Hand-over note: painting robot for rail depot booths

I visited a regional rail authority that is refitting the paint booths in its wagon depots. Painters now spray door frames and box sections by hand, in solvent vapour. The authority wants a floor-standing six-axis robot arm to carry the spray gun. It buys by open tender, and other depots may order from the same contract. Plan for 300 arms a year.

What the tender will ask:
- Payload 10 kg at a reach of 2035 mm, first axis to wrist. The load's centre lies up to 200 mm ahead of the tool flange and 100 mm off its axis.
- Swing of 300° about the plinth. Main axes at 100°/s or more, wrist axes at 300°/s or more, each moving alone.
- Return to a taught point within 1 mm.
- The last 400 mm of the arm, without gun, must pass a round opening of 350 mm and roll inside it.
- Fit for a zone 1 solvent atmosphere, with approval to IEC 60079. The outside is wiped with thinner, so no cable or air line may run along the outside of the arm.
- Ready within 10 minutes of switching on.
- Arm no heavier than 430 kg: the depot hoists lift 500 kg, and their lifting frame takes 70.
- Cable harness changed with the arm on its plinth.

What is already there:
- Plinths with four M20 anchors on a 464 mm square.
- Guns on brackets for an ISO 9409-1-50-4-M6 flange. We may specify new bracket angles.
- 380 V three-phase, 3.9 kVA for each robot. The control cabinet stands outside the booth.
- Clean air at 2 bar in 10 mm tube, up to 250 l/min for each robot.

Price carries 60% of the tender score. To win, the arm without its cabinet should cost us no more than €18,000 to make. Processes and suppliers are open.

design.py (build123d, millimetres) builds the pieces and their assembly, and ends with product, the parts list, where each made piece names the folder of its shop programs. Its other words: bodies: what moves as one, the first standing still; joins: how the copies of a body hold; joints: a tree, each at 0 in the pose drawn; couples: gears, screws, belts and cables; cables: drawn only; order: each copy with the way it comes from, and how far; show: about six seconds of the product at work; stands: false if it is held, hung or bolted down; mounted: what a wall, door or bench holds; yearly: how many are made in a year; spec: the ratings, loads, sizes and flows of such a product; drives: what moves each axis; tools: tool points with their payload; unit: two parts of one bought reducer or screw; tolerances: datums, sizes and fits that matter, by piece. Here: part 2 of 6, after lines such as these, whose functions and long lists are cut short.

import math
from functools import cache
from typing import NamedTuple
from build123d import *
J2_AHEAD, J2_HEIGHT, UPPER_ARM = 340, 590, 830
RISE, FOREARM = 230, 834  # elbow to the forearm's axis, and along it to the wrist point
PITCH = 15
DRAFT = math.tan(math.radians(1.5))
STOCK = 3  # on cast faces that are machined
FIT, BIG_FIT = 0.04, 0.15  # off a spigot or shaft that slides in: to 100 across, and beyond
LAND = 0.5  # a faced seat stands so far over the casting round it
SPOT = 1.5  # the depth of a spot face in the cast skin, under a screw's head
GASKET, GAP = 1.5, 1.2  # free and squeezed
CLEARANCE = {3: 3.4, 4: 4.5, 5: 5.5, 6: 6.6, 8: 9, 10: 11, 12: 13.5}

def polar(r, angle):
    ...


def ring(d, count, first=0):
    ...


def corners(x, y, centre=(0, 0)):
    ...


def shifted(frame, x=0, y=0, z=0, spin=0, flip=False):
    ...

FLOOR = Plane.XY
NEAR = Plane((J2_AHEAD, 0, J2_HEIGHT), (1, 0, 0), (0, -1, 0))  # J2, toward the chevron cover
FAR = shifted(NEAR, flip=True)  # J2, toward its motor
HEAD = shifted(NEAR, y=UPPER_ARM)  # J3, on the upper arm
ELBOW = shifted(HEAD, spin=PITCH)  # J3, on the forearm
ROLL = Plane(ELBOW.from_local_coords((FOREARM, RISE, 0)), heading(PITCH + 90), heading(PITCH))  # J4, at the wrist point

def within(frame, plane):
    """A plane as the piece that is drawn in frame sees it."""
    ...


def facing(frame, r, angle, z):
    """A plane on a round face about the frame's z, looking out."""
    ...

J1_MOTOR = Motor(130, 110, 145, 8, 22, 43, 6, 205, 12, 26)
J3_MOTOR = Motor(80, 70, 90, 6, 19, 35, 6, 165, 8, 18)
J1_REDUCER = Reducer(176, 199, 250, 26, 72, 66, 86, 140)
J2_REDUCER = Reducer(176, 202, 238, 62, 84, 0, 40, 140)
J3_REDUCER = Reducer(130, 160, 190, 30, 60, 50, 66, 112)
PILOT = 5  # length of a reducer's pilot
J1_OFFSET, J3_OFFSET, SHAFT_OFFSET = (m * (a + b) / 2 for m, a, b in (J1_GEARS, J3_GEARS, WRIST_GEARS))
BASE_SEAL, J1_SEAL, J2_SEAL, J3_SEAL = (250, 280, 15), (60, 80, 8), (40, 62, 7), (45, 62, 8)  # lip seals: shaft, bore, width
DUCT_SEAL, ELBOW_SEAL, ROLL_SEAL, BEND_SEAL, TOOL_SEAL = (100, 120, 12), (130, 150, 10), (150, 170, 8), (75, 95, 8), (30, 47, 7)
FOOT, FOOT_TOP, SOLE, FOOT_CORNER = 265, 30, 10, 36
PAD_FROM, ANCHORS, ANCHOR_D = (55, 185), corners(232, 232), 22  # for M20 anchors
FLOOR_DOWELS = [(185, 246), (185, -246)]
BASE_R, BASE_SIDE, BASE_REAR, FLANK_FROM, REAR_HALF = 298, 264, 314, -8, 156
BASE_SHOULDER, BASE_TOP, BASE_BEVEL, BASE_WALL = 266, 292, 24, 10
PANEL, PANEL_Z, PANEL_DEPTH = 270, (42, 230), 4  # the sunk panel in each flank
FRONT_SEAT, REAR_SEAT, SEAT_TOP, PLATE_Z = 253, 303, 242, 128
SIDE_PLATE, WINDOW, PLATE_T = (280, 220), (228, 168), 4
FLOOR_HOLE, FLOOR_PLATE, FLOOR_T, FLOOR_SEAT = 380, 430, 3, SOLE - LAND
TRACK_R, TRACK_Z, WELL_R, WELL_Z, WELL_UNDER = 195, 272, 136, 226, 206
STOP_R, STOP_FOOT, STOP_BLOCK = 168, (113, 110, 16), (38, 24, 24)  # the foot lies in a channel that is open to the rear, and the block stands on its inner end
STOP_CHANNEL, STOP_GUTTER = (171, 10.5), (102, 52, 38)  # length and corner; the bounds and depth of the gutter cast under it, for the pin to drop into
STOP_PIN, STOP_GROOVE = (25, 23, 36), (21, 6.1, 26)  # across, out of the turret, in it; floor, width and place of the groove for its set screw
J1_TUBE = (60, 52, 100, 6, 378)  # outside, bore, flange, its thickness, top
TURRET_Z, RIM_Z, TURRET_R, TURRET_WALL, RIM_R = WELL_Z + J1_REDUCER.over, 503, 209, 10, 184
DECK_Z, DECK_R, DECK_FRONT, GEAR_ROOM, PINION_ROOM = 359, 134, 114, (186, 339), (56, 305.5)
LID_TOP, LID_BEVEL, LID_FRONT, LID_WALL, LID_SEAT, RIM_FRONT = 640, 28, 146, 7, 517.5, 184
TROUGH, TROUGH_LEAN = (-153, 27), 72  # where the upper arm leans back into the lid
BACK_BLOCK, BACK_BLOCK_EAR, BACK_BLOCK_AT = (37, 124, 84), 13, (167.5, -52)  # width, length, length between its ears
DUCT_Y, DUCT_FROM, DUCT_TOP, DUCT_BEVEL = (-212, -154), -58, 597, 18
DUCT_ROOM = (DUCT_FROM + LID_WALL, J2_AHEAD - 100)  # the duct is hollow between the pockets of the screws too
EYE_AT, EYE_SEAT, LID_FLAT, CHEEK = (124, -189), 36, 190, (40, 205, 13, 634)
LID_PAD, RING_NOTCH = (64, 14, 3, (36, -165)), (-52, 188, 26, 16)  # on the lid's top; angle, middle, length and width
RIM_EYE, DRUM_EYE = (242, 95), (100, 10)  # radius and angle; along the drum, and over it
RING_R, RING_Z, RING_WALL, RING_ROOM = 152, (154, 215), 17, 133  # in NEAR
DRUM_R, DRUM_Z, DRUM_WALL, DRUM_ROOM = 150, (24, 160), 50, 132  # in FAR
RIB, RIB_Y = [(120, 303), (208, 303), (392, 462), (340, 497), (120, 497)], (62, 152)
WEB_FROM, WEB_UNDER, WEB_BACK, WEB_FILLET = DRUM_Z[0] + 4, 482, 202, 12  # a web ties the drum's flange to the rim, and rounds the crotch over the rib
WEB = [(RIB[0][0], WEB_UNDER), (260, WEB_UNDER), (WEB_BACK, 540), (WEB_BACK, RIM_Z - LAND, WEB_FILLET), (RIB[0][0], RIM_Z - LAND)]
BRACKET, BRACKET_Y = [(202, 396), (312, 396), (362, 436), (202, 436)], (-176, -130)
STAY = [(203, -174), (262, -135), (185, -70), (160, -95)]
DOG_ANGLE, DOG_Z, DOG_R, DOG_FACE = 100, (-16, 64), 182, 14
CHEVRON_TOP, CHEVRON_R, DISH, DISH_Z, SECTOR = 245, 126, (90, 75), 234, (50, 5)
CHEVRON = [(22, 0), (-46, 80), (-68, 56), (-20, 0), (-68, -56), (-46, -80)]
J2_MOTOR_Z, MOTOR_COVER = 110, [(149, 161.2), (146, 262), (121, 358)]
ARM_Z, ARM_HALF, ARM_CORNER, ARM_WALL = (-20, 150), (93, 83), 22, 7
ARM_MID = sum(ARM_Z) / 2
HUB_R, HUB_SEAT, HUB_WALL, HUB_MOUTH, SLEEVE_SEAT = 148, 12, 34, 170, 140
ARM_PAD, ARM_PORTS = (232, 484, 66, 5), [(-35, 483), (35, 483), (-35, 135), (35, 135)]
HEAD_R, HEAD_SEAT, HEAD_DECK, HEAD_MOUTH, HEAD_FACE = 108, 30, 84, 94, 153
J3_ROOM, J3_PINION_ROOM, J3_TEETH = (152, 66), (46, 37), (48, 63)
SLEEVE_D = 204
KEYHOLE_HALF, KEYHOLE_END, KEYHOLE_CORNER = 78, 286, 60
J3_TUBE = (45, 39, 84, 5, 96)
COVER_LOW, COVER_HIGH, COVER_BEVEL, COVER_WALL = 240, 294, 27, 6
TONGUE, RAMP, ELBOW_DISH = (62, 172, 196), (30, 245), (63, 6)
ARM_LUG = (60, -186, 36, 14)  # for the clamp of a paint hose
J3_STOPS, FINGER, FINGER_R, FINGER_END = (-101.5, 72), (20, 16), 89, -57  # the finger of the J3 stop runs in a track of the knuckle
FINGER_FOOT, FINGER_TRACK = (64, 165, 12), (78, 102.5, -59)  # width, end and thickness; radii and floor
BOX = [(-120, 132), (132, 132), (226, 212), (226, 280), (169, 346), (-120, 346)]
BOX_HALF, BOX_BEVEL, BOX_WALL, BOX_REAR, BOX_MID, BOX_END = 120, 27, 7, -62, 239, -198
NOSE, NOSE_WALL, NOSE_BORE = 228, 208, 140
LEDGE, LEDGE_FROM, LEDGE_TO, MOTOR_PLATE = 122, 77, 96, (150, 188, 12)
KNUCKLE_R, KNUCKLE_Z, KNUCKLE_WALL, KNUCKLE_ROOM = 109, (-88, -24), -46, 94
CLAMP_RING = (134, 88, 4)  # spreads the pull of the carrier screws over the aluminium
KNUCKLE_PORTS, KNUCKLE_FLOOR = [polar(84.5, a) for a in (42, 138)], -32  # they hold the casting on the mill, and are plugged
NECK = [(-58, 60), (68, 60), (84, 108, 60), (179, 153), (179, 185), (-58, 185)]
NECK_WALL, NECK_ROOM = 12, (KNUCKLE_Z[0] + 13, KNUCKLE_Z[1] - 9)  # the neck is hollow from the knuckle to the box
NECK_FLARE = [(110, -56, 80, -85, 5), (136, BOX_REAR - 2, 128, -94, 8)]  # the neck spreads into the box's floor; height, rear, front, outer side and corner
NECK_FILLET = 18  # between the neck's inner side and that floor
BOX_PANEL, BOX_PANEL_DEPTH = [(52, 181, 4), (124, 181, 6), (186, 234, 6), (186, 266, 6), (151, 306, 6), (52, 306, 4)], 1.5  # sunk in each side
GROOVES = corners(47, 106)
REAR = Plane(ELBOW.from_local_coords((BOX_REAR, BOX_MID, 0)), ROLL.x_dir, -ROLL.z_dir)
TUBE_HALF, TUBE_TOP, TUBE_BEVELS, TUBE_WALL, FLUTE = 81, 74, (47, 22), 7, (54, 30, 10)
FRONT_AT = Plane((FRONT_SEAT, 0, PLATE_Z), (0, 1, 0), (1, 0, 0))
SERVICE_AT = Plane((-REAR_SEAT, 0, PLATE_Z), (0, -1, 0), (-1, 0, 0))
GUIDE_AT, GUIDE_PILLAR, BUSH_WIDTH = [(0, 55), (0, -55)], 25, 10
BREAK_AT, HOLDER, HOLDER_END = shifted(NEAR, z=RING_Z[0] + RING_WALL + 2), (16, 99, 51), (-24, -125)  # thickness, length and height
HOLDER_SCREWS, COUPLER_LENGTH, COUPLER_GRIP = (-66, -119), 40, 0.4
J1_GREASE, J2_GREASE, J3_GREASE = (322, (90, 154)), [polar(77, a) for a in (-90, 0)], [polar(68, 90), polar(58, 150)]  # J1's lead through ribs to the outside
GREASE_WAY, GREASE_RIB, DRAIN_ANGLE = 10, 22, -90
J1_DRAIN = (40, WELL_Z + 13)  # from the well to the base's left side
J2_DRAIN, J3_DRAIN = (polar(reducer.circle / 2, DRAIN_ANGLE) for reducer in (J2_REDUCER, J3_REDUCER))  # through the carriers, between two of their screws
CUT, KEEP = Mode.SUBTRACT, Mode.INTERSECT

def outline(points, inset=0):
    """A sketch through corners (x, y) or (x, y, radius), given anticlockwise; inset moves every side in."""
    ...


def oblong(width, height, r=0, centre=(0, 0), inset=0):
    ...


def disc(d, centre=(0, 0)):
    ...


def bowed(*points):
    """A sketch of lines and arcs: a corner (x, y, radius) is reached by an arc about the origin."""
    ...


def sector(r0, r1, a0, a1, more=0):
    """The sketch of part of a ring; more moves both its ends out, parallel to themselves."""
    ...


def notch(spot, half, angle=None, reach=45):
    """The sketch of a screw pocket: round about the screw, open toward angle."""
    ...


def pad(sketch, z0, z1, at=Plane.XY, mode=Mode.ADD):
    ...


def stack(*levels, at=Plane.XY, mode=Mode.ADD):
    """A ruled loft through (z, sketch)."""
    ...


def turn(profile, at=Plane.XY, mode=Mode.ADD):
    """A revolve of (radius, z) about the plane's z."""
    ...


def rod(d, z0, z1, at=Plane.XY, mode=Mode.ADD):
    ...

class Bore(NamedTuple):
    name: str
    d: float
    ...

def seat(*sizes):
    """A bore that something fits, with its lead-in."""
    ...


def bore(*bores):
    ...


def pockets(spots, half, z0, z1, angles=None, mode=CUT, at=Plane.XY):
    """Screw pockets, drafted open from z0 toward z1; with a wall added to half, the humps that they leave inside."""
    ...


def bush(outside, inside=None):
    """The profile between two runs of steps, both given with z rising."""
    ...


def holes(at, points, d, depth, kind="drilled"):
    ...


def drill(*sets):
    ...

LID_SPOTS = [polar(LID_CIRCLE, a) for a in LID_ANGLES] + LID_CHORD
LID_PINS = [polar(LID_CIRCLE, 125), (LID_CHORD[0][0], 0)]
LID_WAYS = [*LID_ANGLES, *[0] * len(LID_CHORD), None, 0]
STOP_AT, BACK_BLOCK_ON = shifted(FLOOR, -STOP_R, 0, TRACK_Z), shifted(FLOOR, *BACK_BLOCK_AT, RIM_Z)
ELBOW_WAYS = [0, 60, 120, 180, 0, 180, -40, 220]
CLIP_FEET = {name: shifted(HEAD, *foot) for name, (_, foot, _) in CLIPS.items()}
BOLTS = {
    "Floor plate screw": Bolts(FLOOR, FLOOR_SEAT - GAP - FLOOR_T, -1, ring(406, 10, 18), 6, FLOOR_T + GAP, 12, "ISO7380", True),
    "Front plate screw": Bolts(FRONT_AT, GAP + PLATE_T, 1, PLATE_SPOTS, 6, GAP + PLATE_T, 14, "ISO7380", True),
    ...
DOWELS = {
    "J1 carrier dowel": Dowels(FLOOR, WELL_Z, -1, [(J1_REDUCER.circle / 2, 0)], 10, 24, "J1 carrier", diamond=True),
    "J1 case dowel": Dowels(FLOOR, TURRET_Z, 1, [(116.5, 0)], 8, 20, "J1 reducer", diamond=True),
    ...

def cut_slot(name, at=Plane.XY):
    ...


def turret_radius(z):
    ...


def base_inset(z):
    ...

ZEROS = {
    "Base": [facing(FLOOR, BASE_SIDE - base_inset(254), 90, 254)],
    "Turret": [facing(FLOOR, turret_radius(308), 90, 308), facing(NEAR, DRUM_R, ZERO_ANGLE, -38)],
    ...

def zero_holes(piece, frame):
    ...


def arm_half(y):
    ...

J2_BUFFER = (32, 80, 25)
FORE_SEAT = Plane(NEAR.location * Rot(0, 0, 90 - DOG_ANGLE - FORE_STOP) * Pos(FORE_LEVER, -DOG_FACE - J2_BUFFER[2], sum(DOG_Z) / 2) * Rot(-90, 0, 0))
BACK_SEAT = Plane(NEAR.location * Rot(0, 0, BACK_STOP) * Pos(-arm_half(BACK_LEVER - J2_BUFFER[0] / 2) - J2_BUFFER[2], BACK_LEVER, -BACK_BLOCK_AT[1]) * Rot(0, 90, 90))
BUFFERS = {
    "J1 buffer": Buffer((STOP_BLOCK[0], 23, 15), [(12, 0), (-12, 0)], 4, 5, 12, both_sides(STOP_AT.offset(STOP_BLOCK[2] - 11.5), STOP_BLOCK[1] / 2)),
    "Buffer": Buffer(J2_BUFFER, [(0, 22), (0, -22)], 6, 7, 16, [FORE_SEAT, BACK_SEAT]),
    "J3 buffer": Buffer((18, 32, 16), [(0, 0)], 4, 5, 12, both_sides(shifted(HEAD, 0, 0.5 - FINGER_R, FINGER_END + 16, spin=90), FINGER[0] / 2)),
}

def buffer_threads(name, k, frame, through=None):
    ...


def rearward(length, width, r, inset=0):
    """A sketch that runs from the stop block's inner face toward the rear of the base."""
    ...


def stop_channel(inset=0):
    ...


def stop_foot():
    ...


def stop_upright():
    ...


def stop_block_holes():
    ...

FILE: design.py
def make_stop_block():
    """The walls of its channel take the blow. A crash at full speed bends the pin, which shows in the channel at either end of J1.
    The block is then drawn out with its buffers, the turret is turned until the pin stands over the gutter, and the set screw lets it down."""
    with BuildPart() as block:
        pad(stop_foot(), -STOP_FOOT[2], 0)
        pad(stop_upright(), 0, STOP_BLOCK[2])
        drill(*stop_block_holes())
    return block.part


BACK_SLOPE = within(BACK_BLOCK_ON, BACK_SEAT)
BACK_BLOCK_HEIGHT = 44


def j2_stop_holes():
    return [BOLTS["J2 stop screw"].clear(BACK_BLOCK_ON), DOWELS["J2 stop dowel"].mates(BACK_BLOCK_ON), buffer_threads("Buffer", 1, BACK_BLOCK_ON)]


def make_j2_stop():
    width, length, between = BACK_BLOCK
    with BuildPart() as block:
        pad(oblong(width, length, 4), 0, BACK_BLOCK_EAR)
        pad(oblong(width, between), 0, BACK_BLOCK_HEIGHT)
        pad(oblong(length, length), 0, BACK_BLOCK_HEIGHT, BACK_SLOPE, CUT)
        cut_slot("J2 stop dowel")
        drill(*j2_stop_holes())
    return block.part


def finger_foot():
    half, end, tip = (FINGER_FOOT[0] - FIT) / 2, FIT - FINGER_FOOT[1], FINGER[1] / 2 - FINGER_R
    return outline([(-half, end, 9), (half, end, 9), (half, tip - 11, 8), (14, tip, 4), (-14, tip, 4), (-half, tip - 11, 8)])


def finger_sketch():
    return oblong(*FINGER, 1, (0, -FINGER_R))


def j3_stop_holes():
    screws = BOLTS["J3 stop screw"]
    return [screws.clear(HEAD), screws.sunk(HEAD, FINGER_FOOT[2] - screws.grip), buffer_threads("J3 buffer", 0, HEAD, FINGER[0])]


def make_j3_stop():
    with BuildPart() as stop:
        pad(finger_foot(), ARM_Z[0], ARM_Z[0] + FINGER_FOOT[2])
        pad(finger_sketch(), FINGER_END, ARM_Z[0])
        drill(*j3_stop_holes())
    return stop.part


# ---- Base
def foot_pad(i, j, z):
    """The outline of a foot at a height; i and j are the signs of its corner."""
    sole = ((FOOT, FOOT, FOOT_CORNER), (PAD_FROM[0], FOOT, 4), (PAD_FROM[0], 222, 4), (165, PAD_FROM[1], 10), (FOOT, PAD_FROM[1], 4))
    return outline([(i * x, j * y, r) for x, y, r in sole][:: i * j], (SOLE - z) / (SOLE + STOCK))


def base_outline(inset):
    r, side, rear = BASE_R - inset, BASE_SIDE - inset, BASE_REAR - inset
    short, slant = math.sqrt(r * r - side * side), math.atan2(BASE_SIDE - REAR_HALF, BASE_REAR + FLANK_FROM)
    knee = FLANK_FROM + inset * math.tan(slant / 2)
    half = side - (rear + knee) * math.tan(slant)
    return bowed((side, -short, r), (side, short), (short, side, r), (knee, side), (-rear, half), (-rear, -half), (knee, -side), (short, -side))


def flank_plane(side):
    """The foot of a slanted flank, at its middle, looking out."""
    a, b = Vector(FLANK_FROM, side * BASE_SIDE, 0), Vector(-BASE_REAR, side * REAR_HALF, 0)
    along = (b - a).normalized() * side
    return Plane((a + b) / 2, along, along.cross(Vector(0, 0, 1)))


def plate_land():
    """The plate covers its cut edge."""
    return oblong(*SIDE_PLATE, 6, inset=1)


@cache
def base_skin():
    with BuildPart() as skin:
        shoulder = base_inset(BASE_SHOULDER)
        stack((SOLE, base_outline(0)), (BASE_SHOULDER, base_outline(shoulder)), (BASE_TOP, base_outline(shoulder + BASE_BEVEL)))
        foot = [(*p, FOOT_CORNER) for p in corners(FOOT, FOOT)]
        stack((SOLE, outline(foot)), (FOOT_TOP, outline(foot, base_inset(FOOT_TOP))))
        for i, j in corners(1, 1):
            stack(*[(z, foot_pad(i, j, z)) for z in (-STOCK, SOLE)])
        turn([(0, FLOOR_SEAT - STOCK), (FLOOR_PLATE / 2 + 1, FLOOR_SEAT - STOCK), (FLOOR_PLATE / 2 + 2, SOLE), (0, SOLE)])
        for spot in FLOOR_DOWELS:
            turn([(0, -STOCK), (13, -STOCK), (11, 8), (0, 8)], Plane((*spot, 0)), CUT)
        turn([(0, WELL_Z + 7), (WELL_R - 2, WELL_Z + 7), (WELL_R, TRACK_Z), (TRACK_R - 1, TRACK_Z), (TRACK_R + 1, BASE_TOP), (0, BASE_TOP)], mode=CUT)
        floor, gutter = STOCK - STOP_FOOT[2], (*STOP_GUTTER[:2], 12)
        stack((floor, stop_channel(STOCK)), (BASE_TOP + 1 - TRACK_Z, stop_channel(STOCK - 1.2)), at=STOP_AT, mode=CUT)
        stack((-STOP_GUTTER[2], rearward(*gutter, STOCK + 1)), (floor, rearward(*gutter, STOCK + 0.2)), at=STOP_AT, mode=CUT)
    return skin.part


@cache
def base_room():
    with BuildPart() as room:
        shoulder = base_inset(BASE_SHOULDER) + BASE_WALL
        stack((SOLE + 14, base_outline(BASE_WALL)), (BASE_SHOULDER - 4, base_outline(shoulder)), (BASE_TOP - BASE_WALL, base_outline(shoulder + 20)))
        pad(oblong(FRONT_SEAT + REAR_SEAT - 36, 2 * FOOT, centre=((FRONT_SEAT - REAR_SEAT) / 2, 0)), 0, BASE_TOP, mode=KEEP)
        under = WELL_UNDER - STOCK
        turn([(0, under), (92, under), (104, WELL_Z - 9), (WELL_R + 4, WELL_Z - 9), (WELL_R + 11, WELL_Z), (WELL_R + 14, TRACK_Z - 22),
              (TRACK_R - 6, TRACK_Z - 22), (TRACK_R + 14, BASE_TOP - BASE_WALL), (0, BASE_TOP - BASE_WALL)], mode=CUT)
        floor = -STOP_FOOT[2] - BASE_WALL
        pad(stop_channel(-BASE_WALL), floor, BASE_TOP - TRACK_Z, STOP_AT, CUT)
        stack((-STOP_GUTTER[2] - BASE_WALL, rearward(STOP_GUTTER[0], STOP_FOOT[1] - 28, 8, -8)), (floor, rearward(STOP_GUTTER[0], STOP_FOOT[1] - 22, 8, -12)), at=STOP_AT, mode=CUT)
        stack(*[(z, oblong(GREASE_RIB + more, BASE_SIDE - WELL_R + 6, centre=(J1_DRAIN[0], (BASE_SIDE + WELL_R) / 2 - 3))) for z, more in ((J1_DRAIN[1] - GREASE_RIB / 2, 0), (BASE_TOP, 2))], mode=CUT)
        rod(FLOOR_HOLE, FLOOR_SEAT - STOCK - 1, SOLE + 15)
        for at, width in ((FRONT_AT, 2 * PAD_FROM[1]), (SERVICE_AT, 2 * REAR_HALF + 10)):
            pad(oblong(width, SEAT_TOP - SOLE + 1, centre=(0, (SEAT_TOP + SOLE - 1) / 2 - PLATE_Z)), -LAND, 14, at)
            pad(plate_land(), -LAND, STOCK, at, CUT)
            pad(oblong(*WINDOW, 16), -20, STOCK + 1, at)
    return room.part


@cache
def base_panels():
    with BuildPart() as panels:
        for side in (1, -1):
            leaning = Plane(flank_plane(side).location * Pos(0, SOLE, 0) * Rot(-math.degrees(math.atan(DRAFT)), 0, 0))
            pad(oblong(PANEL, PANEL_Z[1] - PANEL_Z[0], 8, (0, sum(PANEL_Z) / 2 - SOLE)), -PANEL_DEPTH, 2, leaning)
    return panels.part


J1_DRAIN_AT = facing(shifted(FLOOR, J1_DRAIN[0]), BASE_SIDE - base_inset(J1_DRAIN[1]), 90, J1_DRAIN[1])


def grease_port(at, depth):
    return [holes(at, [(0, 0)], 12, 16, "tapped"), holes(at, [(0, 0)], GREASE_WAY, depth, "drilled blind")]


def base_holes():
    feet = FLOOR.offset(FOOT_TOP)
    return [holes(feet, FLOOR_DOWELS, 8, FOOT_TOP - 7, "reamed"), holes(feet, ANCHORS, ANCHOR_D, FOOT_TOP + STOCK), BOLTS["J1 carrier screw"].clear(FLOOR),
            *[BOLTS[n].tapped(FLOOR) for n in ("Floor plate screw", "Front plate screw", "Connector plate screw", "J1 tube screw", "Stop block screw", "Base earth screw")],
            DOWELS["J1 carrier dowel"].mates(FLOOR), *zero_holes("Base", FLOOR), *grease_port(J1_DRAIN_AT, BASE_SIDE - WELL_R + 4)]


BASE_BORES = [
    Bore("spot face for the carrier screws", J1_REDUCER.carrier, WELL_UNDER - STOCK - 1, WELL_UNDER), seat("guard tube", J1_TUBE[0], WELL_UNDER, WELL_Z + 1),
    seat("base seal", BASE_SEAL[1], TRACK_Z, TRACK_Z - BASE_SEAL[2] - 1), seat("J1 carrier", J1_REDUCER.carrier, WELL_Z + 7, WELL_Z),
]


def make_base():
    with BuildPart() as base:
        add(base_skin())
        add([base_room(), base_panels()], mode=CUT)
        pad(oblong(3 * FOOT, 3 * FOOT), -STOCK, 0, mode=CUT)
        rod(FLOOR_PLATE + 6, FLOOR_SEAT - STOCK, FLOOR_SEAT, mode=CUT)
        for at in (FRONT_AT, SERVICE_AT):
            pad(plate_land(), 0, STOCK, at, CUT)
        pad(stop_channel(), -STOP_FOOT[2], BASE_TOP - TRACK_Z, STOP_AT, CUT)
        bore(*BASE_BORES)
        drill(*base_holes())
    return base.part


# ---- Turret
def chorded(r, front):
    half = math.sqrt(r * r - front * front)
    return bowed((front, -half, r), (front, half))


TROUGH_AT = Plane(NEAR.location * Rot(0, 0, TROUGH_LEAN) * Pos(-ARM_HALF[0] - 1, 215, ARM_MID) * Rot(0, 90, 0))
J1_PORTS = [facing(FLOOR, turret_radius(J1_GREASE[0]), angle, J1_GREASE[0]) for angle in J1_GREASE[1]]
STOP_SCREW, STOP_SCREW_AT = (6, 25), facing(FLOOR, turret_radius(TURRET_Z + STOP_GROOVE[2]), 0, TURRET_Z + STOP_GROOVE[2])
# The robot hangs from three eyes round its centre of mass, on a sling of three legs; the two in the turret's iron
EYES = [shifted(FLOOR, *EYE_AT, DUCT_TOP - SPOT), shifted(FLOOR, J2_AHEAD, DRUM_EYE[0], J2_HEIGHT + DRUM_R + DRUM_EYE[1]), shifted(FLOOR, *polar(*RIM_EYE), RIM_Z)]


@cache
def turret_skin():
    with BuildPart() as skin:
        under = TURRET_Z + 4
        turn([(0, TURRET_Z - STOCK), (DECK_R - 4, TURRET_Z - STOCK), (DECK_R + 6, under), (turret_radius(under) - 16, under), (turret_radius(under) - 12, TURRET_Z),
              (turret_radius(TURRET_Z), TURRET_Z), (turret_radius(RIM_Z + STOCK), RIM_Z + STOCK), (0, RIM_Z + STOCK)])
        pad(oblong(J2_BUFFER[0] + 8, J2_BUFFER[1] + 8, 3), -22, 0, FORE_SEAT)
        pad(oblong(J2_BUFFER[0] + 4, J2_BUFFER[1] + 4), 0, J2_BUFFER[2], FORE_SEAT, CUT)
        pad(oblong(60, 300, centre=(RIM_FRONT + 31, 0)), RIM_Z - LAND, RIM_Z + 30, mode=CUT)
        pockets([polar(*RIM_EYE)], 19, RIM_Z - 32, RIM_Z + STOCK, [RIM_EYE[1] + 180], Mode.ADD)
        turn([(0, TURRET_Z - STOCK), (21, TURRET_Z - STOCK), (23, under + 2), (0, under + 2)], Plane((STOP_R, 0, 0)))
        turn([(0, DRUM_Z[0]), (DRUM_R - 3, DRUM_Z[0]), (DRUM_R, DRUM_Z[0] + 3), (DRUM_R, DRUM_Z[1] + STOCK), (0, DRUM_Z[1] + STOCK)], FAR)
        pad(outline(RIB), -RIB_Y[1], -RIB_Y[0], Plane.XZ)
        pad(outline(WEB), -RIB_Y[1], -WEB_FROM, Plane.XZ)
        pad(outline([(p[0], p[1], 3) for p in BRACKET]), -BRACKET_Y[1], -BRACKET_Y[0], Plane.XZ)
        pad(outline(STAY), BRACKET[0][1], BRACKET[-1][1])
        stack((DRUM_R - 6, oblong(50, 46, 4)), (DRUM_R + 11, oblong(30, 38, 4)), at=Plane(FAR.location * Rot(0, 0, -59) * Pos(0, 0, DRUM_Z[0] + 29) * Rot(0, 90, 0)))
        turn([(0, -DRUM_EYE[1] - 4), (22, -DRUM_EYE[1] - 4), (20, STOCK), (0, STOCK)], EYES[1])
    return skin.part


@cache
def turret_room():
    with BuildPart() as room:
        floor, rim = TURRET_Z + 16, RIM_Z - 21
        turn([(0, DECK_Z + STOCK), (DECK_R - 3, DECK_Z + STOCK), (DECK_R, floor + 5), (DECK_R + 5, floor), (turret_radius(floor) - TURRET_WALL - 5, floor),
              (turret_radius(floor) - TURRET_WALL, floor + 5), (turret_radius(rim - 16) - TURRET_WALL, rim - 16), (RIM_R, rim), (0, rim)])
        stack((floor, oblong(138, 138, 30, (-J1_OFFSET, 0))), (DECK_Z + STOCK, j1_motor_seat(0)), mode=CUT)
        ribs = [(0, 48, TURRET_Z + STOP_PIN[2] + 14), *[(angle, GREASE_RIB, J1_GREASE[0] + 12) for angle in J1_GREASE[1]]]
        for angle, width, top in ribs:
            stack(*[(z, oblong(90, width + more, centre=(STOP_R, 0))) for z, more in ((floor, 4), (top, 0))], at=shifted(FLOOR, spin=angle), mode=CUT)
        pad(oblong(J2_BUFFER[0] + 22, J2_BUFFER[1] + 20), -24, 16, FORE_SEAT, CUT)
        pad(oblong(30, 160, centre=(DECK_FRONT + 15, 0)), DECK_Z - LAND, DECK_Z + STOCK + 1)
        pad(chorded(RIM_R, LID_FRONT - 26), rim - 1, RIM_Z + STOCK + 1)
        turn(bush([(GEAR_ROOM[0], TURRET_Z - STOCK - 1, GEAR_ROOM[1]), (J1_TUBE[0] + 8, GEAR_ROOM[1], DECK_Z + STOCK + 1)]))
        pad(outline([(130, floor + 3), (204, floor + 3), (376, 465), (340, rim - 2), (130, rim - 2)]), TURRET_WALL - RIB_Y[1], -RIB_Y[0] - TURRET_WALL, Plane.XZ)
        wall, mouth = DRUM_WALL + STOCK, DRUM_Z[1] + STOCK + 1
        turn([(0, DRUM_Z[0] - 1), (J2_REDUCER.body / 2 - STOCK, DRUM_Z[0] - 1), (J2_REDUCER.body / 2 - STOCK, wall), (DRUM_R - 14, wall), (DRUM_R - TURRET_WALL, wall + 4),
              (DRUM_R - TURRET_WALL, mouth - 32), (DRUM_ROOM, mouth - 24), (DRUM_ROOM, mouth), (0, mouth)], FAR)
        turn([(0, DRUM_ROOM - DRUM_R - DRUM_EYE[1]), (17, DRUM_ROOM - DRUM_R - DRUM_EYE[1]), (24, 0), (0, 0)], EYES[1], CUT)
    return room.part


TURRET_DRAINS, DRUM_PORTS, RING_PORTS = corners(84, 145), [polar(126, a) for a in (-90, 0, 90)], ring(216, 3, 45)  # they hold the castings on the mill, and are plugged


def turret_holes():
    plugged = [holes(FLOOR.offset(TURRET_Z + 16), TURRET_DRAINS, 8, 13, "tapped through"), holes(FAR.offset(DRUM_WALL + STOCK), DRUM_PORTS, 8, 30, "tapped through")]
    grease = [hole for at in J1_PORTS for hole in grease_port(at, TURRET_R - GEAR_ROOM[0] / 2 - 3)]
    return [*plugged, *grease, BOLTS["J1 case screw"].clear(FLOOR), buffer_threads("Buffer", 0, FLOOR), holes(FLOOR.offset(DECK_Z), GUIDE_AT, 5, 10, "tapped"),
            holes(shifted(FLOOR, z=TURRET_Z, flip=True), [(STOP_R, 0)], STOP_PIN[0], STOP_PIN[2] + 1, "reamed blind"), *[holes(at, [(0, 0)], 16, 33, "tapped through") for at in EYES[1:]],
            holes(STOP_SCREW_AT, [(0, 0)], STOP_SCREW[0], STOP_SCREW[1] + 2, "tapped through"),
            *[BOLTS[n].tapped(FLOOR) for n in ("J1 motor screw", "Lid screw", "J2 stop screw", "Mark plate screw", "J2 case screw", "Motor cover screw", "Turret earth screw")],
            DOWELS["J1 case dowel"].mates(FLOOR), *zero_holes("Turret", FLOOR), DOWELS["J2 stop dowel"].seats(FLOOR), DOWELS["J2 case dowel"].mates(FLOOR), DOWELS["Lid dowel"].seats(FLOOR)]


J1_PINION_AT = Plane((-J1_OFFSET, 0, 0))
TURRET_BORES = [
    seat("J1 reducer", J1_REDUCER.body, TURRET_Z, TURRET_Z + PILOT + 1), seat("J1 seal", J1_SEAL[1], DECK_Z, DECK_Z - J1_SEAL[2] - 1),
    seat("J1 motor", J1_MOTOR.pilot, DECK_Z, DECK_Z - 5, J1_PINION_AT), Bore("pinion room", PINION_ROOM[0], DECK_Z - 5, PINION_ROOM[1], J1_PINION_AT),
    Bore("flange of the J2 reducer", J2_REDUCER.flange + 2, DRUM_WALL + STOCK + 1, DRUM_WALL, FAR), seat("J2 reducer", J2_REDUCER.body, DRUM_WALL, DRUM_Z[0] - 1, FAR),
]


def j1_motor_seat(inset):
    return oblong(J1_MOTOR.frame, J1_MOTOR.frame, 26, (-J1_OFFSET, 0), inset)


def make_turret():
    with BuildPart() as turret:
        add(turret_skin())
        add(turret_room(), mode=CUT)
        rod(2 * TURRET_R, TURRET_Z - STOCK, TURRET_Z, mode=CUT)
        pad(chorded(TURRET_R + 2, RIM_FRONT + 2), RIM_Z, RIM_Z + STOCK, mode=CUT)
        for eye in EYES[1:]:
            rod(90, 0, STOCK, eye, CUT)
        rod(2 * DECK_R, DECK_Z, DECK_Z + STOCK + 1, mode=CUT)
        rod(2 * DRUM_R + 4, DRUM_Z[1], DRUM_Z[1] + STOCK, FAR, CUT)
        pad(j1_motor_seat(-1), DECK_Z, DECK_Z + STOCK, mode=CUT)
        bore(*TURRET_BORES)
        drill(*turret_holes())
    return turret.part


def lid_form(wall, foot):
    """The lid without its duct and ring, a wall smaller all over."""
    knee = LID_TOP - LID_BEVEL - wall * 0.4
    r, lean = turret_radius(knee) - wall, (knee - RIM_Z) * DRAFT
    stack((foot, chorded(turret_radius(foot) - wall, LID_FRONT - wall)), (knee, chorded(r, LID_FRONT - wall - lean)),
          (LID_TOP - wall, chorded(r - LID_BEVEL + wall * 0.6, LID_FRONT - wall - lean - LID_BEVEL + wall * 0.6)))
    middle, width = ARM_MID + sum(TROUGH) / 2, TROUGH[1] - TROUGH[0] + 2 * wall
    stack((-wall, oblong(width, 700, centre=(middle, 0))), (120, oblong(width + 8, 700, centre=(middle, 0))), at=TROUGH_AT, mode=CUT)
    stack(*[(z, oblong(400, 60 + lean, centre=(0, wall - LID_FLAT - 30))) for z, lean in ((DUCT_TOP - 30, 0), (LID_TOP + 1, 4))], mode=CUT)


def duct_outline(inset, back):
    return outline([(DUCT_FROM + inset, DUCT_Y[0] + inset, 8), (J2_AHEAD - 90, DUCT_Y[0] + inset), (J2_AHEAD - 90, DUCT_Y[1] - back), (DUCT_FROM + inset, DUCT_Y[1] - back)])


@cache
def lid_skin():
    with BuildPart() as skin:
        foot = RIM_Z + GAP - STOCK
        lid_form(0, foot)
        knee = DUCT_TOP - DUCT_BEVEL
        stack((foot, duct_outline(0, 0)), (knee, duct_outline(2, 2)), (DUCT_TOP, duct_outline(2 + DUCT_BEVEL * 0.6, 3)))
        x0, x1, thick, top = CHEEK
        stack(*[(z, oblong(x1 - x0, thick, 0, ((x0 + x1) / 2, DUCT_Y[1] - 3 - thick / 2), inset)) for z, inset in ((DUCT_TOP - 2, 0), (top, 1.5))])
        turn([(0, DUCT_TOP - 30), (21, DUCT_TOP - 30), (20, DUCT_TOP), (0, DUCT_TOP)], Plane((*EYE_AT, 0)))
        turn([(0, RING_Z[0]), (RING_R - 3, RING_Z[0]), (RING_R, RING_Z[0] + 3), (RING_R, RING_Z[1] + STOCK), (0, RING_Z[1] + STOCK)], NEAR)
        pockets(LID_SPOTS + LID_PINS, 9, LID_SEAT, LID_TOP + 1, LID_WAYS)
        stack((LID_TOP - 8, oblong(*LID_PAD)), (LID_TOP + 4, oblong(*LID_PAD, 1)))
    return skin.part


@cache
def lid_room():
    with BuildPart() as room:
        lid_form(LID_WALL, LID_SEAT - 2)
        levels = ((LID_SEAT - 5, 0), (DUCT_TOP - 22, 0), (DUCT_TOP - 12, 4))
        stack(*[(z, oblong(DUCT_ROOM[1] - DUCT_ROOM[0], DUCT_Y[1] - DUCT_Y[0] - 14, 6, (sum(DUCT_ROOM) / 2, sum(DUCT_Y) / 2), inset)) for z, inset in levels])
        pad(oblong(60, 60, 6, (88, DUCT_Y[1] + 5)), LID_SEAT - 2, DUCT_TOP - 42)
        pockets(LID_SPOTS + LID_PINS, 9 + LID_WALL, LID_SEAT - 6, LID_TOP, LID_WAYS)
        turn([(0, DUCT_TOP - 38), (16, DUCT_TOP - 38), (20, DUCT_TOP), (0, DUCT_TOP)], Plane((*EYE_AT, 0)), CUT)
        pad(chorded(RIM_R - 1, LID_FRONT - 30), RIM_Z - STOCK, LID_SEAT)
        wall, mouth = RING_Z[0] + RING_WALL, RING_Z[1] + STOCK + 1
        turn([(0, RING_Z[0] - 1), (DUCT_SEAL[0] / 2 + 4, RING_Z[0] - 1), (DUCT_SEAL[0] / 2 + 4, wall), (70, wall), (80, wall - 9), (RING_ROOM - 4, wall - 9),
              (RING_ROOM, wall - 5), (RING_ROOM, mouth), (0, mouth)], NEAR)
        pad(oblong(HOLDER[0] + 8, 72, 5, (HOLDER_END[0], sum(HOLDER_SCREWS) / 2)) - disc(DUCT_SEAL[1] + 8), -14, 0, BREAK_AT, CUT)
        angle, middle, *size = RING_NOTCH
        stack((-6, oblong(*size, 3, inset=1)), (1, oblong(*size, 3)), at=facing(NEAR, RING_R, angle, middle))
    return room.part


def lid_holes():
    screws = BOLTS["Lid screw"]
    return [screws.clear(FLOOR, LID_SEAT - RIM_Z + STOCK, -SPOT), holes(NEAR.offset(RING_Z[0] + 8), RING_PORTS, 8, 8, "tapped through"),
            holes(FLOOR.offset(LID_SEAT), LID_PINS, DOWELS["Lid dowel"].d, LID_SEAT - RIM_Z - GAP, "reamed"), screws.spot_faces(FLOOR, 14),
            holes(EYES[0], [(0, 0)], 16, 39 - SPOT, "tapped through"), BOLTS["Chevron cover screw"].tapped(FLOOR), BOLTS["Harness socket screw"].tapped(FLOOR)]


LID_FACE = 2 * TURRET_R + 28
LID_BORES = [seat("duct seal", DUCT_SEAL[1], RING_Z[0] + RING_WALL, RING_Z[0] + 4, NEAR), Bore("spot face for the lifting eye", EYE_SEAT, SPOT + 0.5, 0, EYES[0])]


def make_turret_lid():
    with BuildPart() as lid:
        add(lid_skin())
        add(lid_room(), mode=CUT)
        rod(LID_FACE, RIM_Z - STOCK, RIM_Z + GAP, mode=CUT)
        rod(2 * RING_R + 4, RING_Z[1], RING_Z[1] + STOCK, NEAR, CUT)
        bore(*LID_BORES)
        drill(*lid_holes())
    return lid.part


@cache
def chevron_skin():
    screws, joint = BOLTS["Chevron cover screw"], RING_Z[1] + GAP
    edge, knee = RING_R - 1, CHEVRON_TOP - RING_R + 3 + CHEVRON_R
    with BuildPart() as sector:
        turn([(0, CHEVRON_TOP - SECTOR[1]), (CHEVRON_R - 2, CHEVRON_TOP - SECTOR[1]), (edge + 1, knee - 3), (edge + 1, CHEVRON_TOP + 1), (0, CHEVRON_TOP + 1)])
        wedge = [(0, 0), polar(260, -SECTOR[0]), polar(260, SECTOR[0])]
        stack((joint, outline(wedge, 4)), (CHEVRON_TOP + 1, outline(wedge)), mode=KEEP)
    with BuildPart() as skin:
        turn([(0, joint - STOCK), (edge, joint - STOCK), (edge - 0.5, knee), (CHEVRON_R, CHEVRON_TOP), (DISH[0], CHEVRON_TOP), (DISH[1], DISH_Z), (0, DISH_Z)])
        add(sector.part, mode=CUT)
        stack((DISH_Z - 1, outline(CHEVRON, -3)), (CHEVRON_TOP - 2, outline(CHEVRON, 4)))
        pockets(screws.points, 6.5, screws.z + SPOT, CHEVRON_TOP + 1)
    return skin.part

@cache
def chevron_room():
    foot = RING_Z[1] - STOCK
    with BuildPart() as room:
        turn([(0, foot), (RING_ROOM, foot), (RING_ROOM, RING_Z[1] + 9), (CHEVRON_R - 6, DISH_Z + 1), (DISH[0] + 2, DISH_Z + 1), (DISH[1] + 3, DISH_Z - 6), (0, DISH_Z - 6)])
        stack((DISH_Z - 7, outline(CHEVRON, 3)), (CHEVRON_TOP - 2 - COVER_WALL, outline(CHEVRON, 9)))  # the chevron is hollow behind
    return room.part


COVER_SEATS = {name: BOLTS[name + " screw"].spot_faces(frame, d) for name, frame, d in (("Chevron cover", NEAR, 11), ("Motor cover", FAR, 14), ("Elbow cover", HEAD, 9.5), ("Rear cover", REAR, 14))}


def make_chevron_cover():
    with BuildPart() as cover:
        add(chevron_skin())
        add(chevron_room(), mode=CUT)
        rod(2 * RING_R + 4, RING_Z[1] - STOCK, RING_Z[1] + GAP, mode=CUT)
        drill(BOLTS["Chevron cover screw"].clear_from_joint(NEAR, GAP), COVER_SEATS["Chevron cover"])
    return cover.part


@cache
def motor_cover_skin():
    screws, (r, joint), (top_r, top) = BOLTS["Motor cover screw"], MOTOR_COVER[0], MOTOR_COVER[-1]
    with BuildPart() as skin:
        turn([(0, joint - STOCK), (r, joint - STOCK), MOTOR_COVER[1], (top_r + 1.5, top - 5), (top_r - 4, top), (0, top)])
        pockets(screws.points, 9, screws.z + SPOT, top + 1)
    return skin.part


@cache
def motor_cover_room():
    screws, (r, joint), (knee_r, knee), (top_r, top) = BOLTS["Motor cover screw"], *MOTOR_COVER
    with BuildPart() as room:
        turn([(0, screws.z), (r - COVER_WALL - 4, screws.z), (r - COVER_WALL, screws.z + 4), (knee_r - COVER_WALL, knee - 1), (top_r - COVER_WALL + 3, top - 11), (top_r - 9, top - COVER_WALL), (0, top - COVER_WALL)])
        pockets(screws.points, 9 + COVER_WALL, joint, top)
        rod(2 * DRUM_ROOM - 16, joint - STOCK - 1, screws.z + 1)
    return room.part


def make_motor_cover():
    with BuildPart() as cover:
        add(motor_cover_skin())
        add(motor_cover_room(), mode=CUT)
        rod(2 * DRUM_R + 4, DRUM_Z[1] - STOCK, DRUM_Z[1] + GAP, mode=CUT)
        drill(BOLTS["Motor cover screw"].clear_from_joint(FAR, GAP), COVER_SEATS["Motor cover"])
    return cover.part


# ---- Upper arm
def barrel(r, z0, z1, mid, edge):
    """The profile of a drum that is drafted both ways from mid, with bevelled rims."""
    low, high = r - (mid - z0) * DRAFT, r - (z1 - mid) * DRAFT
    return [(0, z0), (low - edge, z0), (low, z0 + edge), (r, mid), (high, z1 - edge), (high - edge, z1), (0, z1)]


def arm_section(y, wall):
    half, lean = arm_half(y), (ARM_Z[1] - ARM_MID) * DRAFT
    side = [(half - lean, ARM_Z[0], ARM_CORNER), (half, ARM_MID), (half - lean, ARM_Z[1], ARM_CORNER)]
    return -y, outline(side + [(-p[0], *p[1:]) for p in side[::-1]], wall)


def keyhole(inset, end=KEYHOLE_END):
    """The outline of the elbow cover and of its seat, about J3."""
    r, half, low, corner = HEAD_R - 2 - inset, KEYHOLE_HALF - inset, inset - end, max(KEYHOLE_CORNER - inset, 10)
    neck, sag = -math.sqrt(r * r - half * half), corner * (1 - math.sqrt(0.5))
    edges = [Edge.make_three_point_arc((half, neck), (0, r), (-half, neck)), Edge.make_line((corner - half, low), (half - corner, low))]
    for k in (1, -1):
        edges += [Edge.make_line((k * half, neck), (k * half, low + corner)), Edge.make_three_point_arc((k * half, low + corner), (k * (half - sag), low + sag), (k * (half - corner), low))]
    return Face(Wire(edges))


AT_HEAD = within(NEAR, HEAD)
J2_DRAIN_Z = (HUB_SEAT + HUB_WALL) / 2
J2_DRAIN_AT = facing(NEAR, HUB_R - (ARM_MID - J2_DRAIN_Z) * DRAFT, DRAIN_ANGLE, J2_DRAIN_Z)


@cache
def arm_skin():
    with BuildPart() as skin:
        stack(arm_section(20, 0), arm_section(UPPER_ARM - 20, 0), at=Plane.XZ)
        turn(barrel(HUB_R, *ARM_Z, ARM_MID, 4))
        turn(barrel(HEAD_R + 1, *ARM_Z, ARM_MID, 2), AT_HEAD)
        stack((ARM_Z[1] - 30, keyhole(-0.7)), (HEAD_FACE + STOCK, keyhole(0.3)), at=AT_HEAD)
        low, high, width, proud = ARM_PAD

        def rise(inset):
            return outline([(0, low + inset), (ARM_HALF[0] - 4 + proud - inset, low + inset), (ARM_HALF[0] - 8 + proud - inset, high - inset), (0, high - inset)])

        stack((ARM_MID - width, rise(2)), (ARM_MID, rise(0)))
        dog = [(HUB_R - 12, -DOG_FACE), (DOG_R, -DOG_FACE), (DOG_R, 0), (HUB_R - 18, 48)]
        stack((DOG_Z[0], outline(dog, 2)), (ARM_MID, outline(dog)), at=shifted(Plane.XY, spin=90 - DOG_ANGLE))
        x, y, side, proud = ARM_LUG
        stack((ARM_Z[0] - proud, oblong(side, side, 4, (x, y), 1)), (ARM_Z[0] + 14, oblong(side, side, 4, (x, y))), at=AT_HEAD)
        turn([(0, ARM_Z[0]), (J2_REDUCER.body / 2 + 5, ARM_Z[0]), (J2_REDUCER.body / 2 + 4, HUB_SEAT - 6), (0, HUB_SEAT - 6)], mode=CUT)
        turn([(0, ARM_Z[0]), (J3_REDUCER.flange / 2 + 4, ARM_Z[0]), (J3_REDUCER.flange / 2 + 2.5, HEAD_SEAT - STOCK), (0, HEAD_SEAT - STOCK)], AT_HEAD, CUT)
    return skin.part


@cache
def arm_room():
    with BuildPart() as room:
        stack(arm_section(60, ARM_WALL), arm_section(UPPER_ARM - 60, ARM_WALL), at=Plane.XZ)
        turn(barrel(HUB_R - ARM_WALL - 1, ARM_Z[0] + ARM_WALL, ARM_Z[1] - ARM_WALL, ARM_MID, 5))
        turn(barrel(HEAD_R - ARM_WALL, ARM_Z[0] + ARM_WALL, ARM_Z[1] - 14, ARM_MID, 5), AT_HEAD)
        turn([(0, ARM_Z[0]), (117, ARM_Z[0]), (115, HUB_SEAT + 6), (92, HUB_WALL + STOCK), (0, HUB_WALL + STOCK)], mode=CUT)
        turn([(0, SLEEVE_SEAT - 15), (104, SLEEVE_SEAT - 15), (116, ARM_Z[1]), (0, ARM_Z[1])], mode=CUT)
        turn([(0, ARM_Z[0]), (HEAD_R, ARM_Z[0]), (HEAD_R - 2, HEAD_SEAT), (HEAD_MOUTH + 4, HEAD_DECK + STOCK), (0, HEAD_DECK + STOCK)], AT_HEAD, CUT)
        stack((HEAD_SEAT - 2, oblong(94, 94, 14, (0, -J3_OFFSET))), (HEAD_DECK + STOCK, oblong(86, 86, 10, (0, -J3_OFFSET))), at=AT_HEAD, mode=CUT)
        pad(oblong(FINGER_FOOT[0] + 14, 80, 12, (0, 33 - FINGER_FOOT[1])), ARM_Z[0], ARM_Z[0] + FINGER_FOOT[2] + 19, AT_HEAD, CUT)
        turn([(0, -14), (7, -14), (14, 0), (0, 0)], within(NEAR, ZEROS["Upper arm"][0]), CUT)
        stack(*[(z, oblong(60, GREASE_RIB + more, centre=(HUB_R - 32, 0))) for z, more in ((ARM_Z[0], -4), (HUB_WALL, 0))], at=shifted(Plane.XY, spin=DRAIN_ANGLE), mode=CUT)
        turn([(0, ARM_Z[0]), (11, ARM_Z[0]), (8, 0), (0, 0)], within(NEAR, CLIP_FEET["J2 cable grip"]), CUT)
        pad(keyhole(-4), ARM_Z[1] - 14, ARM_Z[1], AT_HEAD, CUT)
        rod(HUB_MOUTH - 2 * STOCK, SLEEVE_SEAT - 20, ARM_Z[1] + 1)
        rod(2 * HEAD_MOUTH, HEAD_DECK + STOCK + 1, HEAD_FACE + STOCK + 1, AT_HEAD)
        pad(oblong(116, 190, 40, (0, -150)), ARM_Z[1] - 20, HEAD_FACE + STOCK + 1, AT_HEAD)
        rod(SLEEVE_D + 1 - 2 * STOCK, SLEEVE_SEAT + STOCK, ARM_Z[1] + 1)
        turn(bush([(J3_ROOM[0], HEAD_SEAT - STOCK - 1, J3_ROOM[1]), (J3_TUBE[0] + 7, J3_ROOM[1], HEAD_DECK + STOCK + 2)]), AT_HEAD)
    return room.part


def arm_holes():
    ports = [holes(shifted(Plane.XY, z=z, flip=z < 0), [(x, y if z > 0 else -y) for x, y in ARM_PORTS], 8, ARM_WALL + 2, "tapped through") for z in ARM_Z]
    return [*ports, holes(shifted(AT_HEAD, *ARM_LUG[:2], ARM_Z[0] - ARM_LUG[3], flip=True), [(0, 0)], 6, 12, "tapped"),
            holes(AT_HEAD.offset(HEAD_DECK), J3_GREASE, 8, HEAD_DECK - J3_ROOM[1] + 1, "tapped through"),
            BOLTS["J2 carrier screw"].clear(NEAR), BOLTS["J3 case screw"].clear(NEAR), *[BOLTS[n].tapped(NEAR) for n in ("Sleeve screw", "J3 motor screw", "Elbow cover screw", "Arm earth screw", "J3 stop screw")],
            *[holes(within(NEAR, at), [(0, 0)], 5, 10, "tapped") for at in CLIP_FEET.values()], DOWELS["J2 carrier dowel"].mates(NEAR), DOWELS["J3 case dowel"].mates(NEAR), *zero_holes("Upper arm", NEAR),
            *grease_port(within(NEAR, J2_DRAIN_AT), HUB_R + 4 - J2_REDUCER.circle / 2),
            holes(shifted(Plane.XY, z=HUB_SEAT, flip=True), [(J2_DRAIN[0], -J2_DRAIN[1])], 8, J2_DRAIN_Z - HUB_SEAT, "drilled blind")]


J3_PINION_AT = shifted(AT_HEAD, y=-J3_OFFSET)
ARM_BORES = [
    seat("J2 carrier", J2_REDUCER.carrier, HUB_SEAT - 6, HUB_SEAT), Bore("flange of the sleeve", SLEEVE_D + 1, ARM_Z[1] + 1, SLEEVE_SEAT), seat("sleeve", HUB_MOUTH, SLEEVE_SEAT, SLEEVE_SEAT - 16),
    Bore("spot face for the carrier screws", HUB_MOUTH - 4, HUB_WALL + STOCK + 1, HUB_WALL), Bore("deck", 2 * HEAD_MOUTH - 2, HEAD_DECK + STOCK + 1, HEAD_DECK, AT_HEAD),
    seat("J3 seal", J3_SEAL[1], HEAD_DECK, HEAD_DECK - J3_SEAL[2] - 1, AT_HEAD),
    seat("J3 motor", J3_MOTOR.pilot, HEAD_DECK, HEAD_DECK - 5, J3_PINION_AT), Bore("pinion room", J3_PINION_ROOM[0], HEAD_DECK - 5, J3_PINION_ROOM[1], J3_PINION_AT),
    Bore("flange of the J3 reducer", J3_REDUCER.flange + 2, HEAD_SEAT - STOCK - 1, HEAD_SEAT, AT_HEAD),
    seat("J3 reducer", J3_REDUCER.body, HEAD_SEAT, HEAD_SEAT + PILOT + 0.5, AT_HEAD),
]


def j3_motor_seat():
    return oblong(J3_MOTOR.frame + 10, J3_MOTOR.frame + 10, 11, (0, -J3_OFFSET))


def finger_pocket():
    return oblong(FINGER_FOOT[0], 88, 8.5, (0, 44 - FINGER_FOOT[1]))


def make_upper_arm():
    with BuildPart() as arm:
        add(arm_skin())
        add(arm_room(), mode=CUT)
        pad(keyhole(-3), HEAD_FACE, HEAD_FACE + STOCK, AT_HEAD, CUT)
        pad(j3_motor_seat(), HEAD_DECK, HEAD_DECK + STOCK + 1, AT_HEAD, CUT)
        pad(finger_pocket(), ARM_Z[0], ARM_Z[0] + FINGER_FOOT[2], AT_HEAD, CUT)
        bore(*ARM_BORES)
        drill(*arm_holes())
    return arm.part


def elbow_cover_form(wall, foot):
    """The elbow cover, a wall smaller all over: a low shell, a tower about the axis, and a tongue that runs down from it."""
    low, high, slant = COVER_LOW - wall, COVER_HIGH - wall, wall * 0.6
    stack((foot, keyhole(wall)), (low - 22 + slant, keyhole(wall + 2)), (low, keyhole(wall + 24 - slant)))
    r = HEAD_R - 2.5 - wall
    turn([(0, foot), (r, foot), (r - 3, high - COVER_BEVEL + slant), (r - COVER_BEVEL + slant, high), (0, high)])
    half, knee, tip = TONGUE

    def tongue(inset, end):
        return outline([(inset - half + 8, inset - end), (half - inset - 8, inset - end), (half - inset + 10, -20), (inset - half - 10, -20)])

    stack((foot, tongue(wall, tip + 4)), (low - 4, tongue(wall + 3, tip)), (high - 18, tongue(wall + 6, knee)), (high, tongue(wall + 22 - slant, knee)))
    stack(*[(z, oblong(2 * (RAMP[0] - lean), end - 40, 0, (0, -20 - end / 2), wall)) for z, lean, end in ((low - 4, -3, RAMP[1]), (high, 2, knee - 22 + slant))])


@cache
def elbow_cover_skin():
    screws = BOLTS["Elbow cover screw"]
    with BuildPart() as skin:
        elbow_cover_form(0, HEAD_FACE + GAP - STOCK)
        r, deep = ELBOW_DISH
        turn([(0, COVER_HIGH - deep), (r / 2, COVER_HIGH - deep + 1), (r - 6, COVER_HIGH - 3), (r, COVER_HIGH), (0, COVER_HIGH)], mode=CUT)
        for angle, width in ((35, 34), (180, 8)):
            slot = [(r - 8, -width / 2), (HEAD_R + 10, -width / 2), (HEAD_R + 10, width / 2), (r - 8, width / 2)]
            stack((COVER_HIGH - 4, outline(slot, 1.5)), (COVER_HIGH + 1, outline(slot)), at=shifted(Plane.XY, spin=angle), mode=CUT)
        pockets(screws.points, 7, screws.z + SPOT, COVER_HIGH + 1, ELBOW_WAYS)
    return skin.part


@cache
def elbow_cover_room():
    screws = BOLTS["Elbow cover screw"]
    with BuildPart() as room:
        elbow_cover_form(COVER_WALL, screws.z - 3)
        r, deep = ELBOW_DISH
        turn([(0, COVER_HIGH - deep - 5), (r / 2, COVER_HIGH - deep - 4), (r, COVER_HIGH - 8.5), (HEAD_R, COVER_HIGH - 8.5), (HEAD_R, COVER_HIGH), (0, COVER_HIGH)], mode=CUT)
        pockets(screws.points, 7 + COVER_WALL, HEAD_FACE, COVER_HIGH, ELBOW_WAYS)
        rod(2 * HEAD_MOUTH - 16, HEAD_FACE - STOCK, screws.z)
        pad(oblong(108, 186, 38, (0, -148)), HEAD_FACE - STOCK, screws.z)
    return room.part


def make_elbow_cover():
    with BuildPart() as cover:
        add(elbow_cover_skin())
        add(elbow_cover_room(), mode=CUT)
        pad(keyhole(-3), HEAD_FACE - STOCK, HEAD_FACE + GAP, mode=CUT)
        drill(BOLTS["Elbow cover screw"].clear_from_joint(HEAD, GAP), COVER_SEATS["Elbow cover"])
    return cover.part


# ---- Forearm
def tube_section(inset):
    """Across the forearm, with x up; top and bottom are crowned for the draft."""
    top, low = TUBE_BEVELS
    side = [(TUBE_TOP - 1, TUBE_HALF - top, 40), (TUBE_TOP - 17, TUBE_HALF, 6), (low + 2 - TUBE_HALF, TUBE_HALF, 14), (2 - TUBE_HALF, TUBE_HALF - low, 14)]
    return outline([(TUBE_TOP, 0), *side, (-TUBE_HALF, 0), *[(x, -y, r) for x, y, r in side[::-1]]], inset)


def box_section(inset):
    half, side = (BOX[-1][1] - BOX[0][1]) / 2, BOX_HALF - BOX_BEVEL
    edge = half - side * DRAFT
    quarter = [(edge, side), (edge - BOX_BEVEL, BOX_HALF), (BOX_BEVEL - edge, BOX_HALF), (-edge, side)]
    return outline([(half, 0), *quarter, (-half, 0), *[(x, -y) for x, y in quarter[::-1]]], inset)


def box_form(wall):
    side, slant = BOX_HALF - BOX_BEVEL - wall * 0.4, wall * 0.6
    levels = [(0, wall), (side, wall + side * DRAFT), (BOX_HALF - wall, wall + side * DRAFT + BOX_BEVEL - slant)]
    stack(*[(z, outline(BOX, inset)) for z, inset in [(-z, inset) for z, inset in levels[:0:-1]] + levels])


def finger_track(wall=0):
    """The track in the knuckle, whose ends the buffers of J3 meet."""
    ends = [270 - PITCH - stop for stop in J3_STOPS[::-1]]
    return sector(FINGER_TRACK[0] - wall, FINGER_TRACK[1], *ends, FINGER[0] / 2 + BUFFERS["J3 buffer"].size[2] + 2 * wall)


AT_ROLL, AT_REAR = within(ELBOW, ROLL), within(ELBOW, REAR)


@cache
def housing_skin():
    with BuildPart() as skin:
        far, near = KNUCKLE_Z
        floor, inner = BOX[0][1], near - 1
        stack(*[(-y, outline([(rear, outer, r), (front, outer, r), (front, 0), (rear, 0)])) for y, rear, front, outer, r in NECK_FLARE], at=Plane.XZ)
        pad(outline([(0, inner), (floor - inner * DRAFT, inner, NECK_FILLET), (floor, 0), (0, 0)]), BOX[0][0], NOSE, Plane.YZ, CUT)
        box_form(0)
        pad(oblong(400, 400), STOCK, 100, AT_REAR, CUT)
        pad(tube_section(0), 60 - FOREARM, NOSE + STOCK - FOREARM, AT_ROLL)
        turn([(0, far - STOCK), (KNUCKLE_R - 2, far - STOCK), (KNUCKLE_R, near - 2), (KNUCKLE_R - 2, near), (0, near)])
        stack((far + 2, outline(NECK, 6)), (far + 7, outline(NECK, 1.8)), (inner, outline(NECK)))
        for side in (1, -1):
            stack((side * (BOX_HALF - BOX_PANEL_DEPTH), outline(BOX_PANEL, 1)), (side * (BOX_HALF + 1), outline(BOX_PANEL, -1)), mode=CUT)
    return skin.part


@cache
def housing_room():
    with BuildPart() as room:
        box_form(BOX_WALL)
        pad(tube_section(TUBE_WALL), 60 - FOREARM, NOSE_WALL - FOREARM, AT_ROLL)
        pad(oblong(NOSE_WALL - STOCK - BOX_REAR - 16, 300, centre=((NOSE_WALL - STOCK + BOX_REAR + 16) / 2, RISE)), -BOX_HALF, BOX_HALF, mode=KEEP)
        for side in (1, -1):
            pad(oblong(140, 50, centre=(9, side * (LEDGE_FROM + 25))), LEDGE + 2 - FOREARM, LEDGE + 16 - FOREARM, AT_ROLL, CUT)
            pad(oblong(66, LEDGE_TO - 1 - LEDGE_FROM, centre=(18, side * (LEDGE_TO - 1 + LEDGE_FROM) / 2)), LEDGE - STOCK - FOREARM, LEDGE + 3 - FOREARM, AT_ROLL, CUT)
        pad(box_section(14), -17, STOCK + 1, AT_REAR)
        for x, y in GROOVES:
            pad(notch((x, y), 9, math.copysign(90, y)), -20, STOCK + 1, AT_REAR, CUT)
        rod(NOSE_BORE - 2 * STOCK, NOSE_WALL - STOCK - 1 - FOREARM, NOSE + STOCK + 1 - FOREARM, AT_ROLL)
        far, wall = KNUCKLE_Z[0], KNUCKLE_WALL - STOCK
        turn([(0, far - STOCK - 1), (KNUCKLE_ROOM, far - STOCK - 1), (KNUCKLE_ROOM, KNUCKLE_FLOOR - 4), (KNUCKLE_ROOM - 4, KNUCKLE_FLOOR), (79, KNUCKLE_FLOOR), (CLAMP_RING[0] / 2, wall), (0, wall)])
        pad(oblong(76, 102, 8, (0, 119)), *NECK_ROOM)
        pad((outline(NECK, NECK_WALL) - disc(2 * KNUCKLE_R)).face(), *NECK_ROOM)
        pad(finger_track(BOX_WALL), FINGER_TRACK[2] - BOX_WALL, KNUCKLE_Z[1], mode=CUT)
        pad(finger_track(), FINGER_TRACK[2], KNUCKLE_Z[1] + 1)
    return room.part


def housing_holes():
    return [BOLTS["Tube screw"].holes(ELBOW, NOSE - NOSE_WALL + STOCK, CLEARANCE[8], NOSE - NOSE_WALL + 2 * STOCK, back=True),
            holes(Plane.XY.offset(KNUCKLE_Z[1]), KNUCKLE_PORTS, 8, KNUCKLE_Z[1] - KNUCKLE_FLOOR, "tapped through"), BOLTS["Tube screw"].holes(ELBOW, -STOCK, 15, STOCK, "counterbored"),
            BOLTS["J3 carrier screw"].clear(ELBOW, BOLTS["J3 carrier screw"].grip - CLAMP_RING[2], CLAMP_RING[2]),
            holes(shifted(Plane.XY, z=KNUCKLE_WALL, flip=True), [(J3_DRAIN[0], -J3_DRAIN[1])], 8, HEAD_SEAT - J3_REDUCER.over - KNUCKLE_WALL, "tapped through"),
            *[BOLTS[n].tapped(ELBOW) for n in ("J3 tube screw", "Knuckle cover screw", "Rear cover screw", "Motor plate screw", "Forearm earth screw")],
            DOWELS["J3 carrier dowel"].mates(ELBOW), *[DOWELS[n].seats(ELBOW) for n in ("Tube dowel", "Motor plate dowel")], *zero_holes("Elbow housing", ELBOW)]
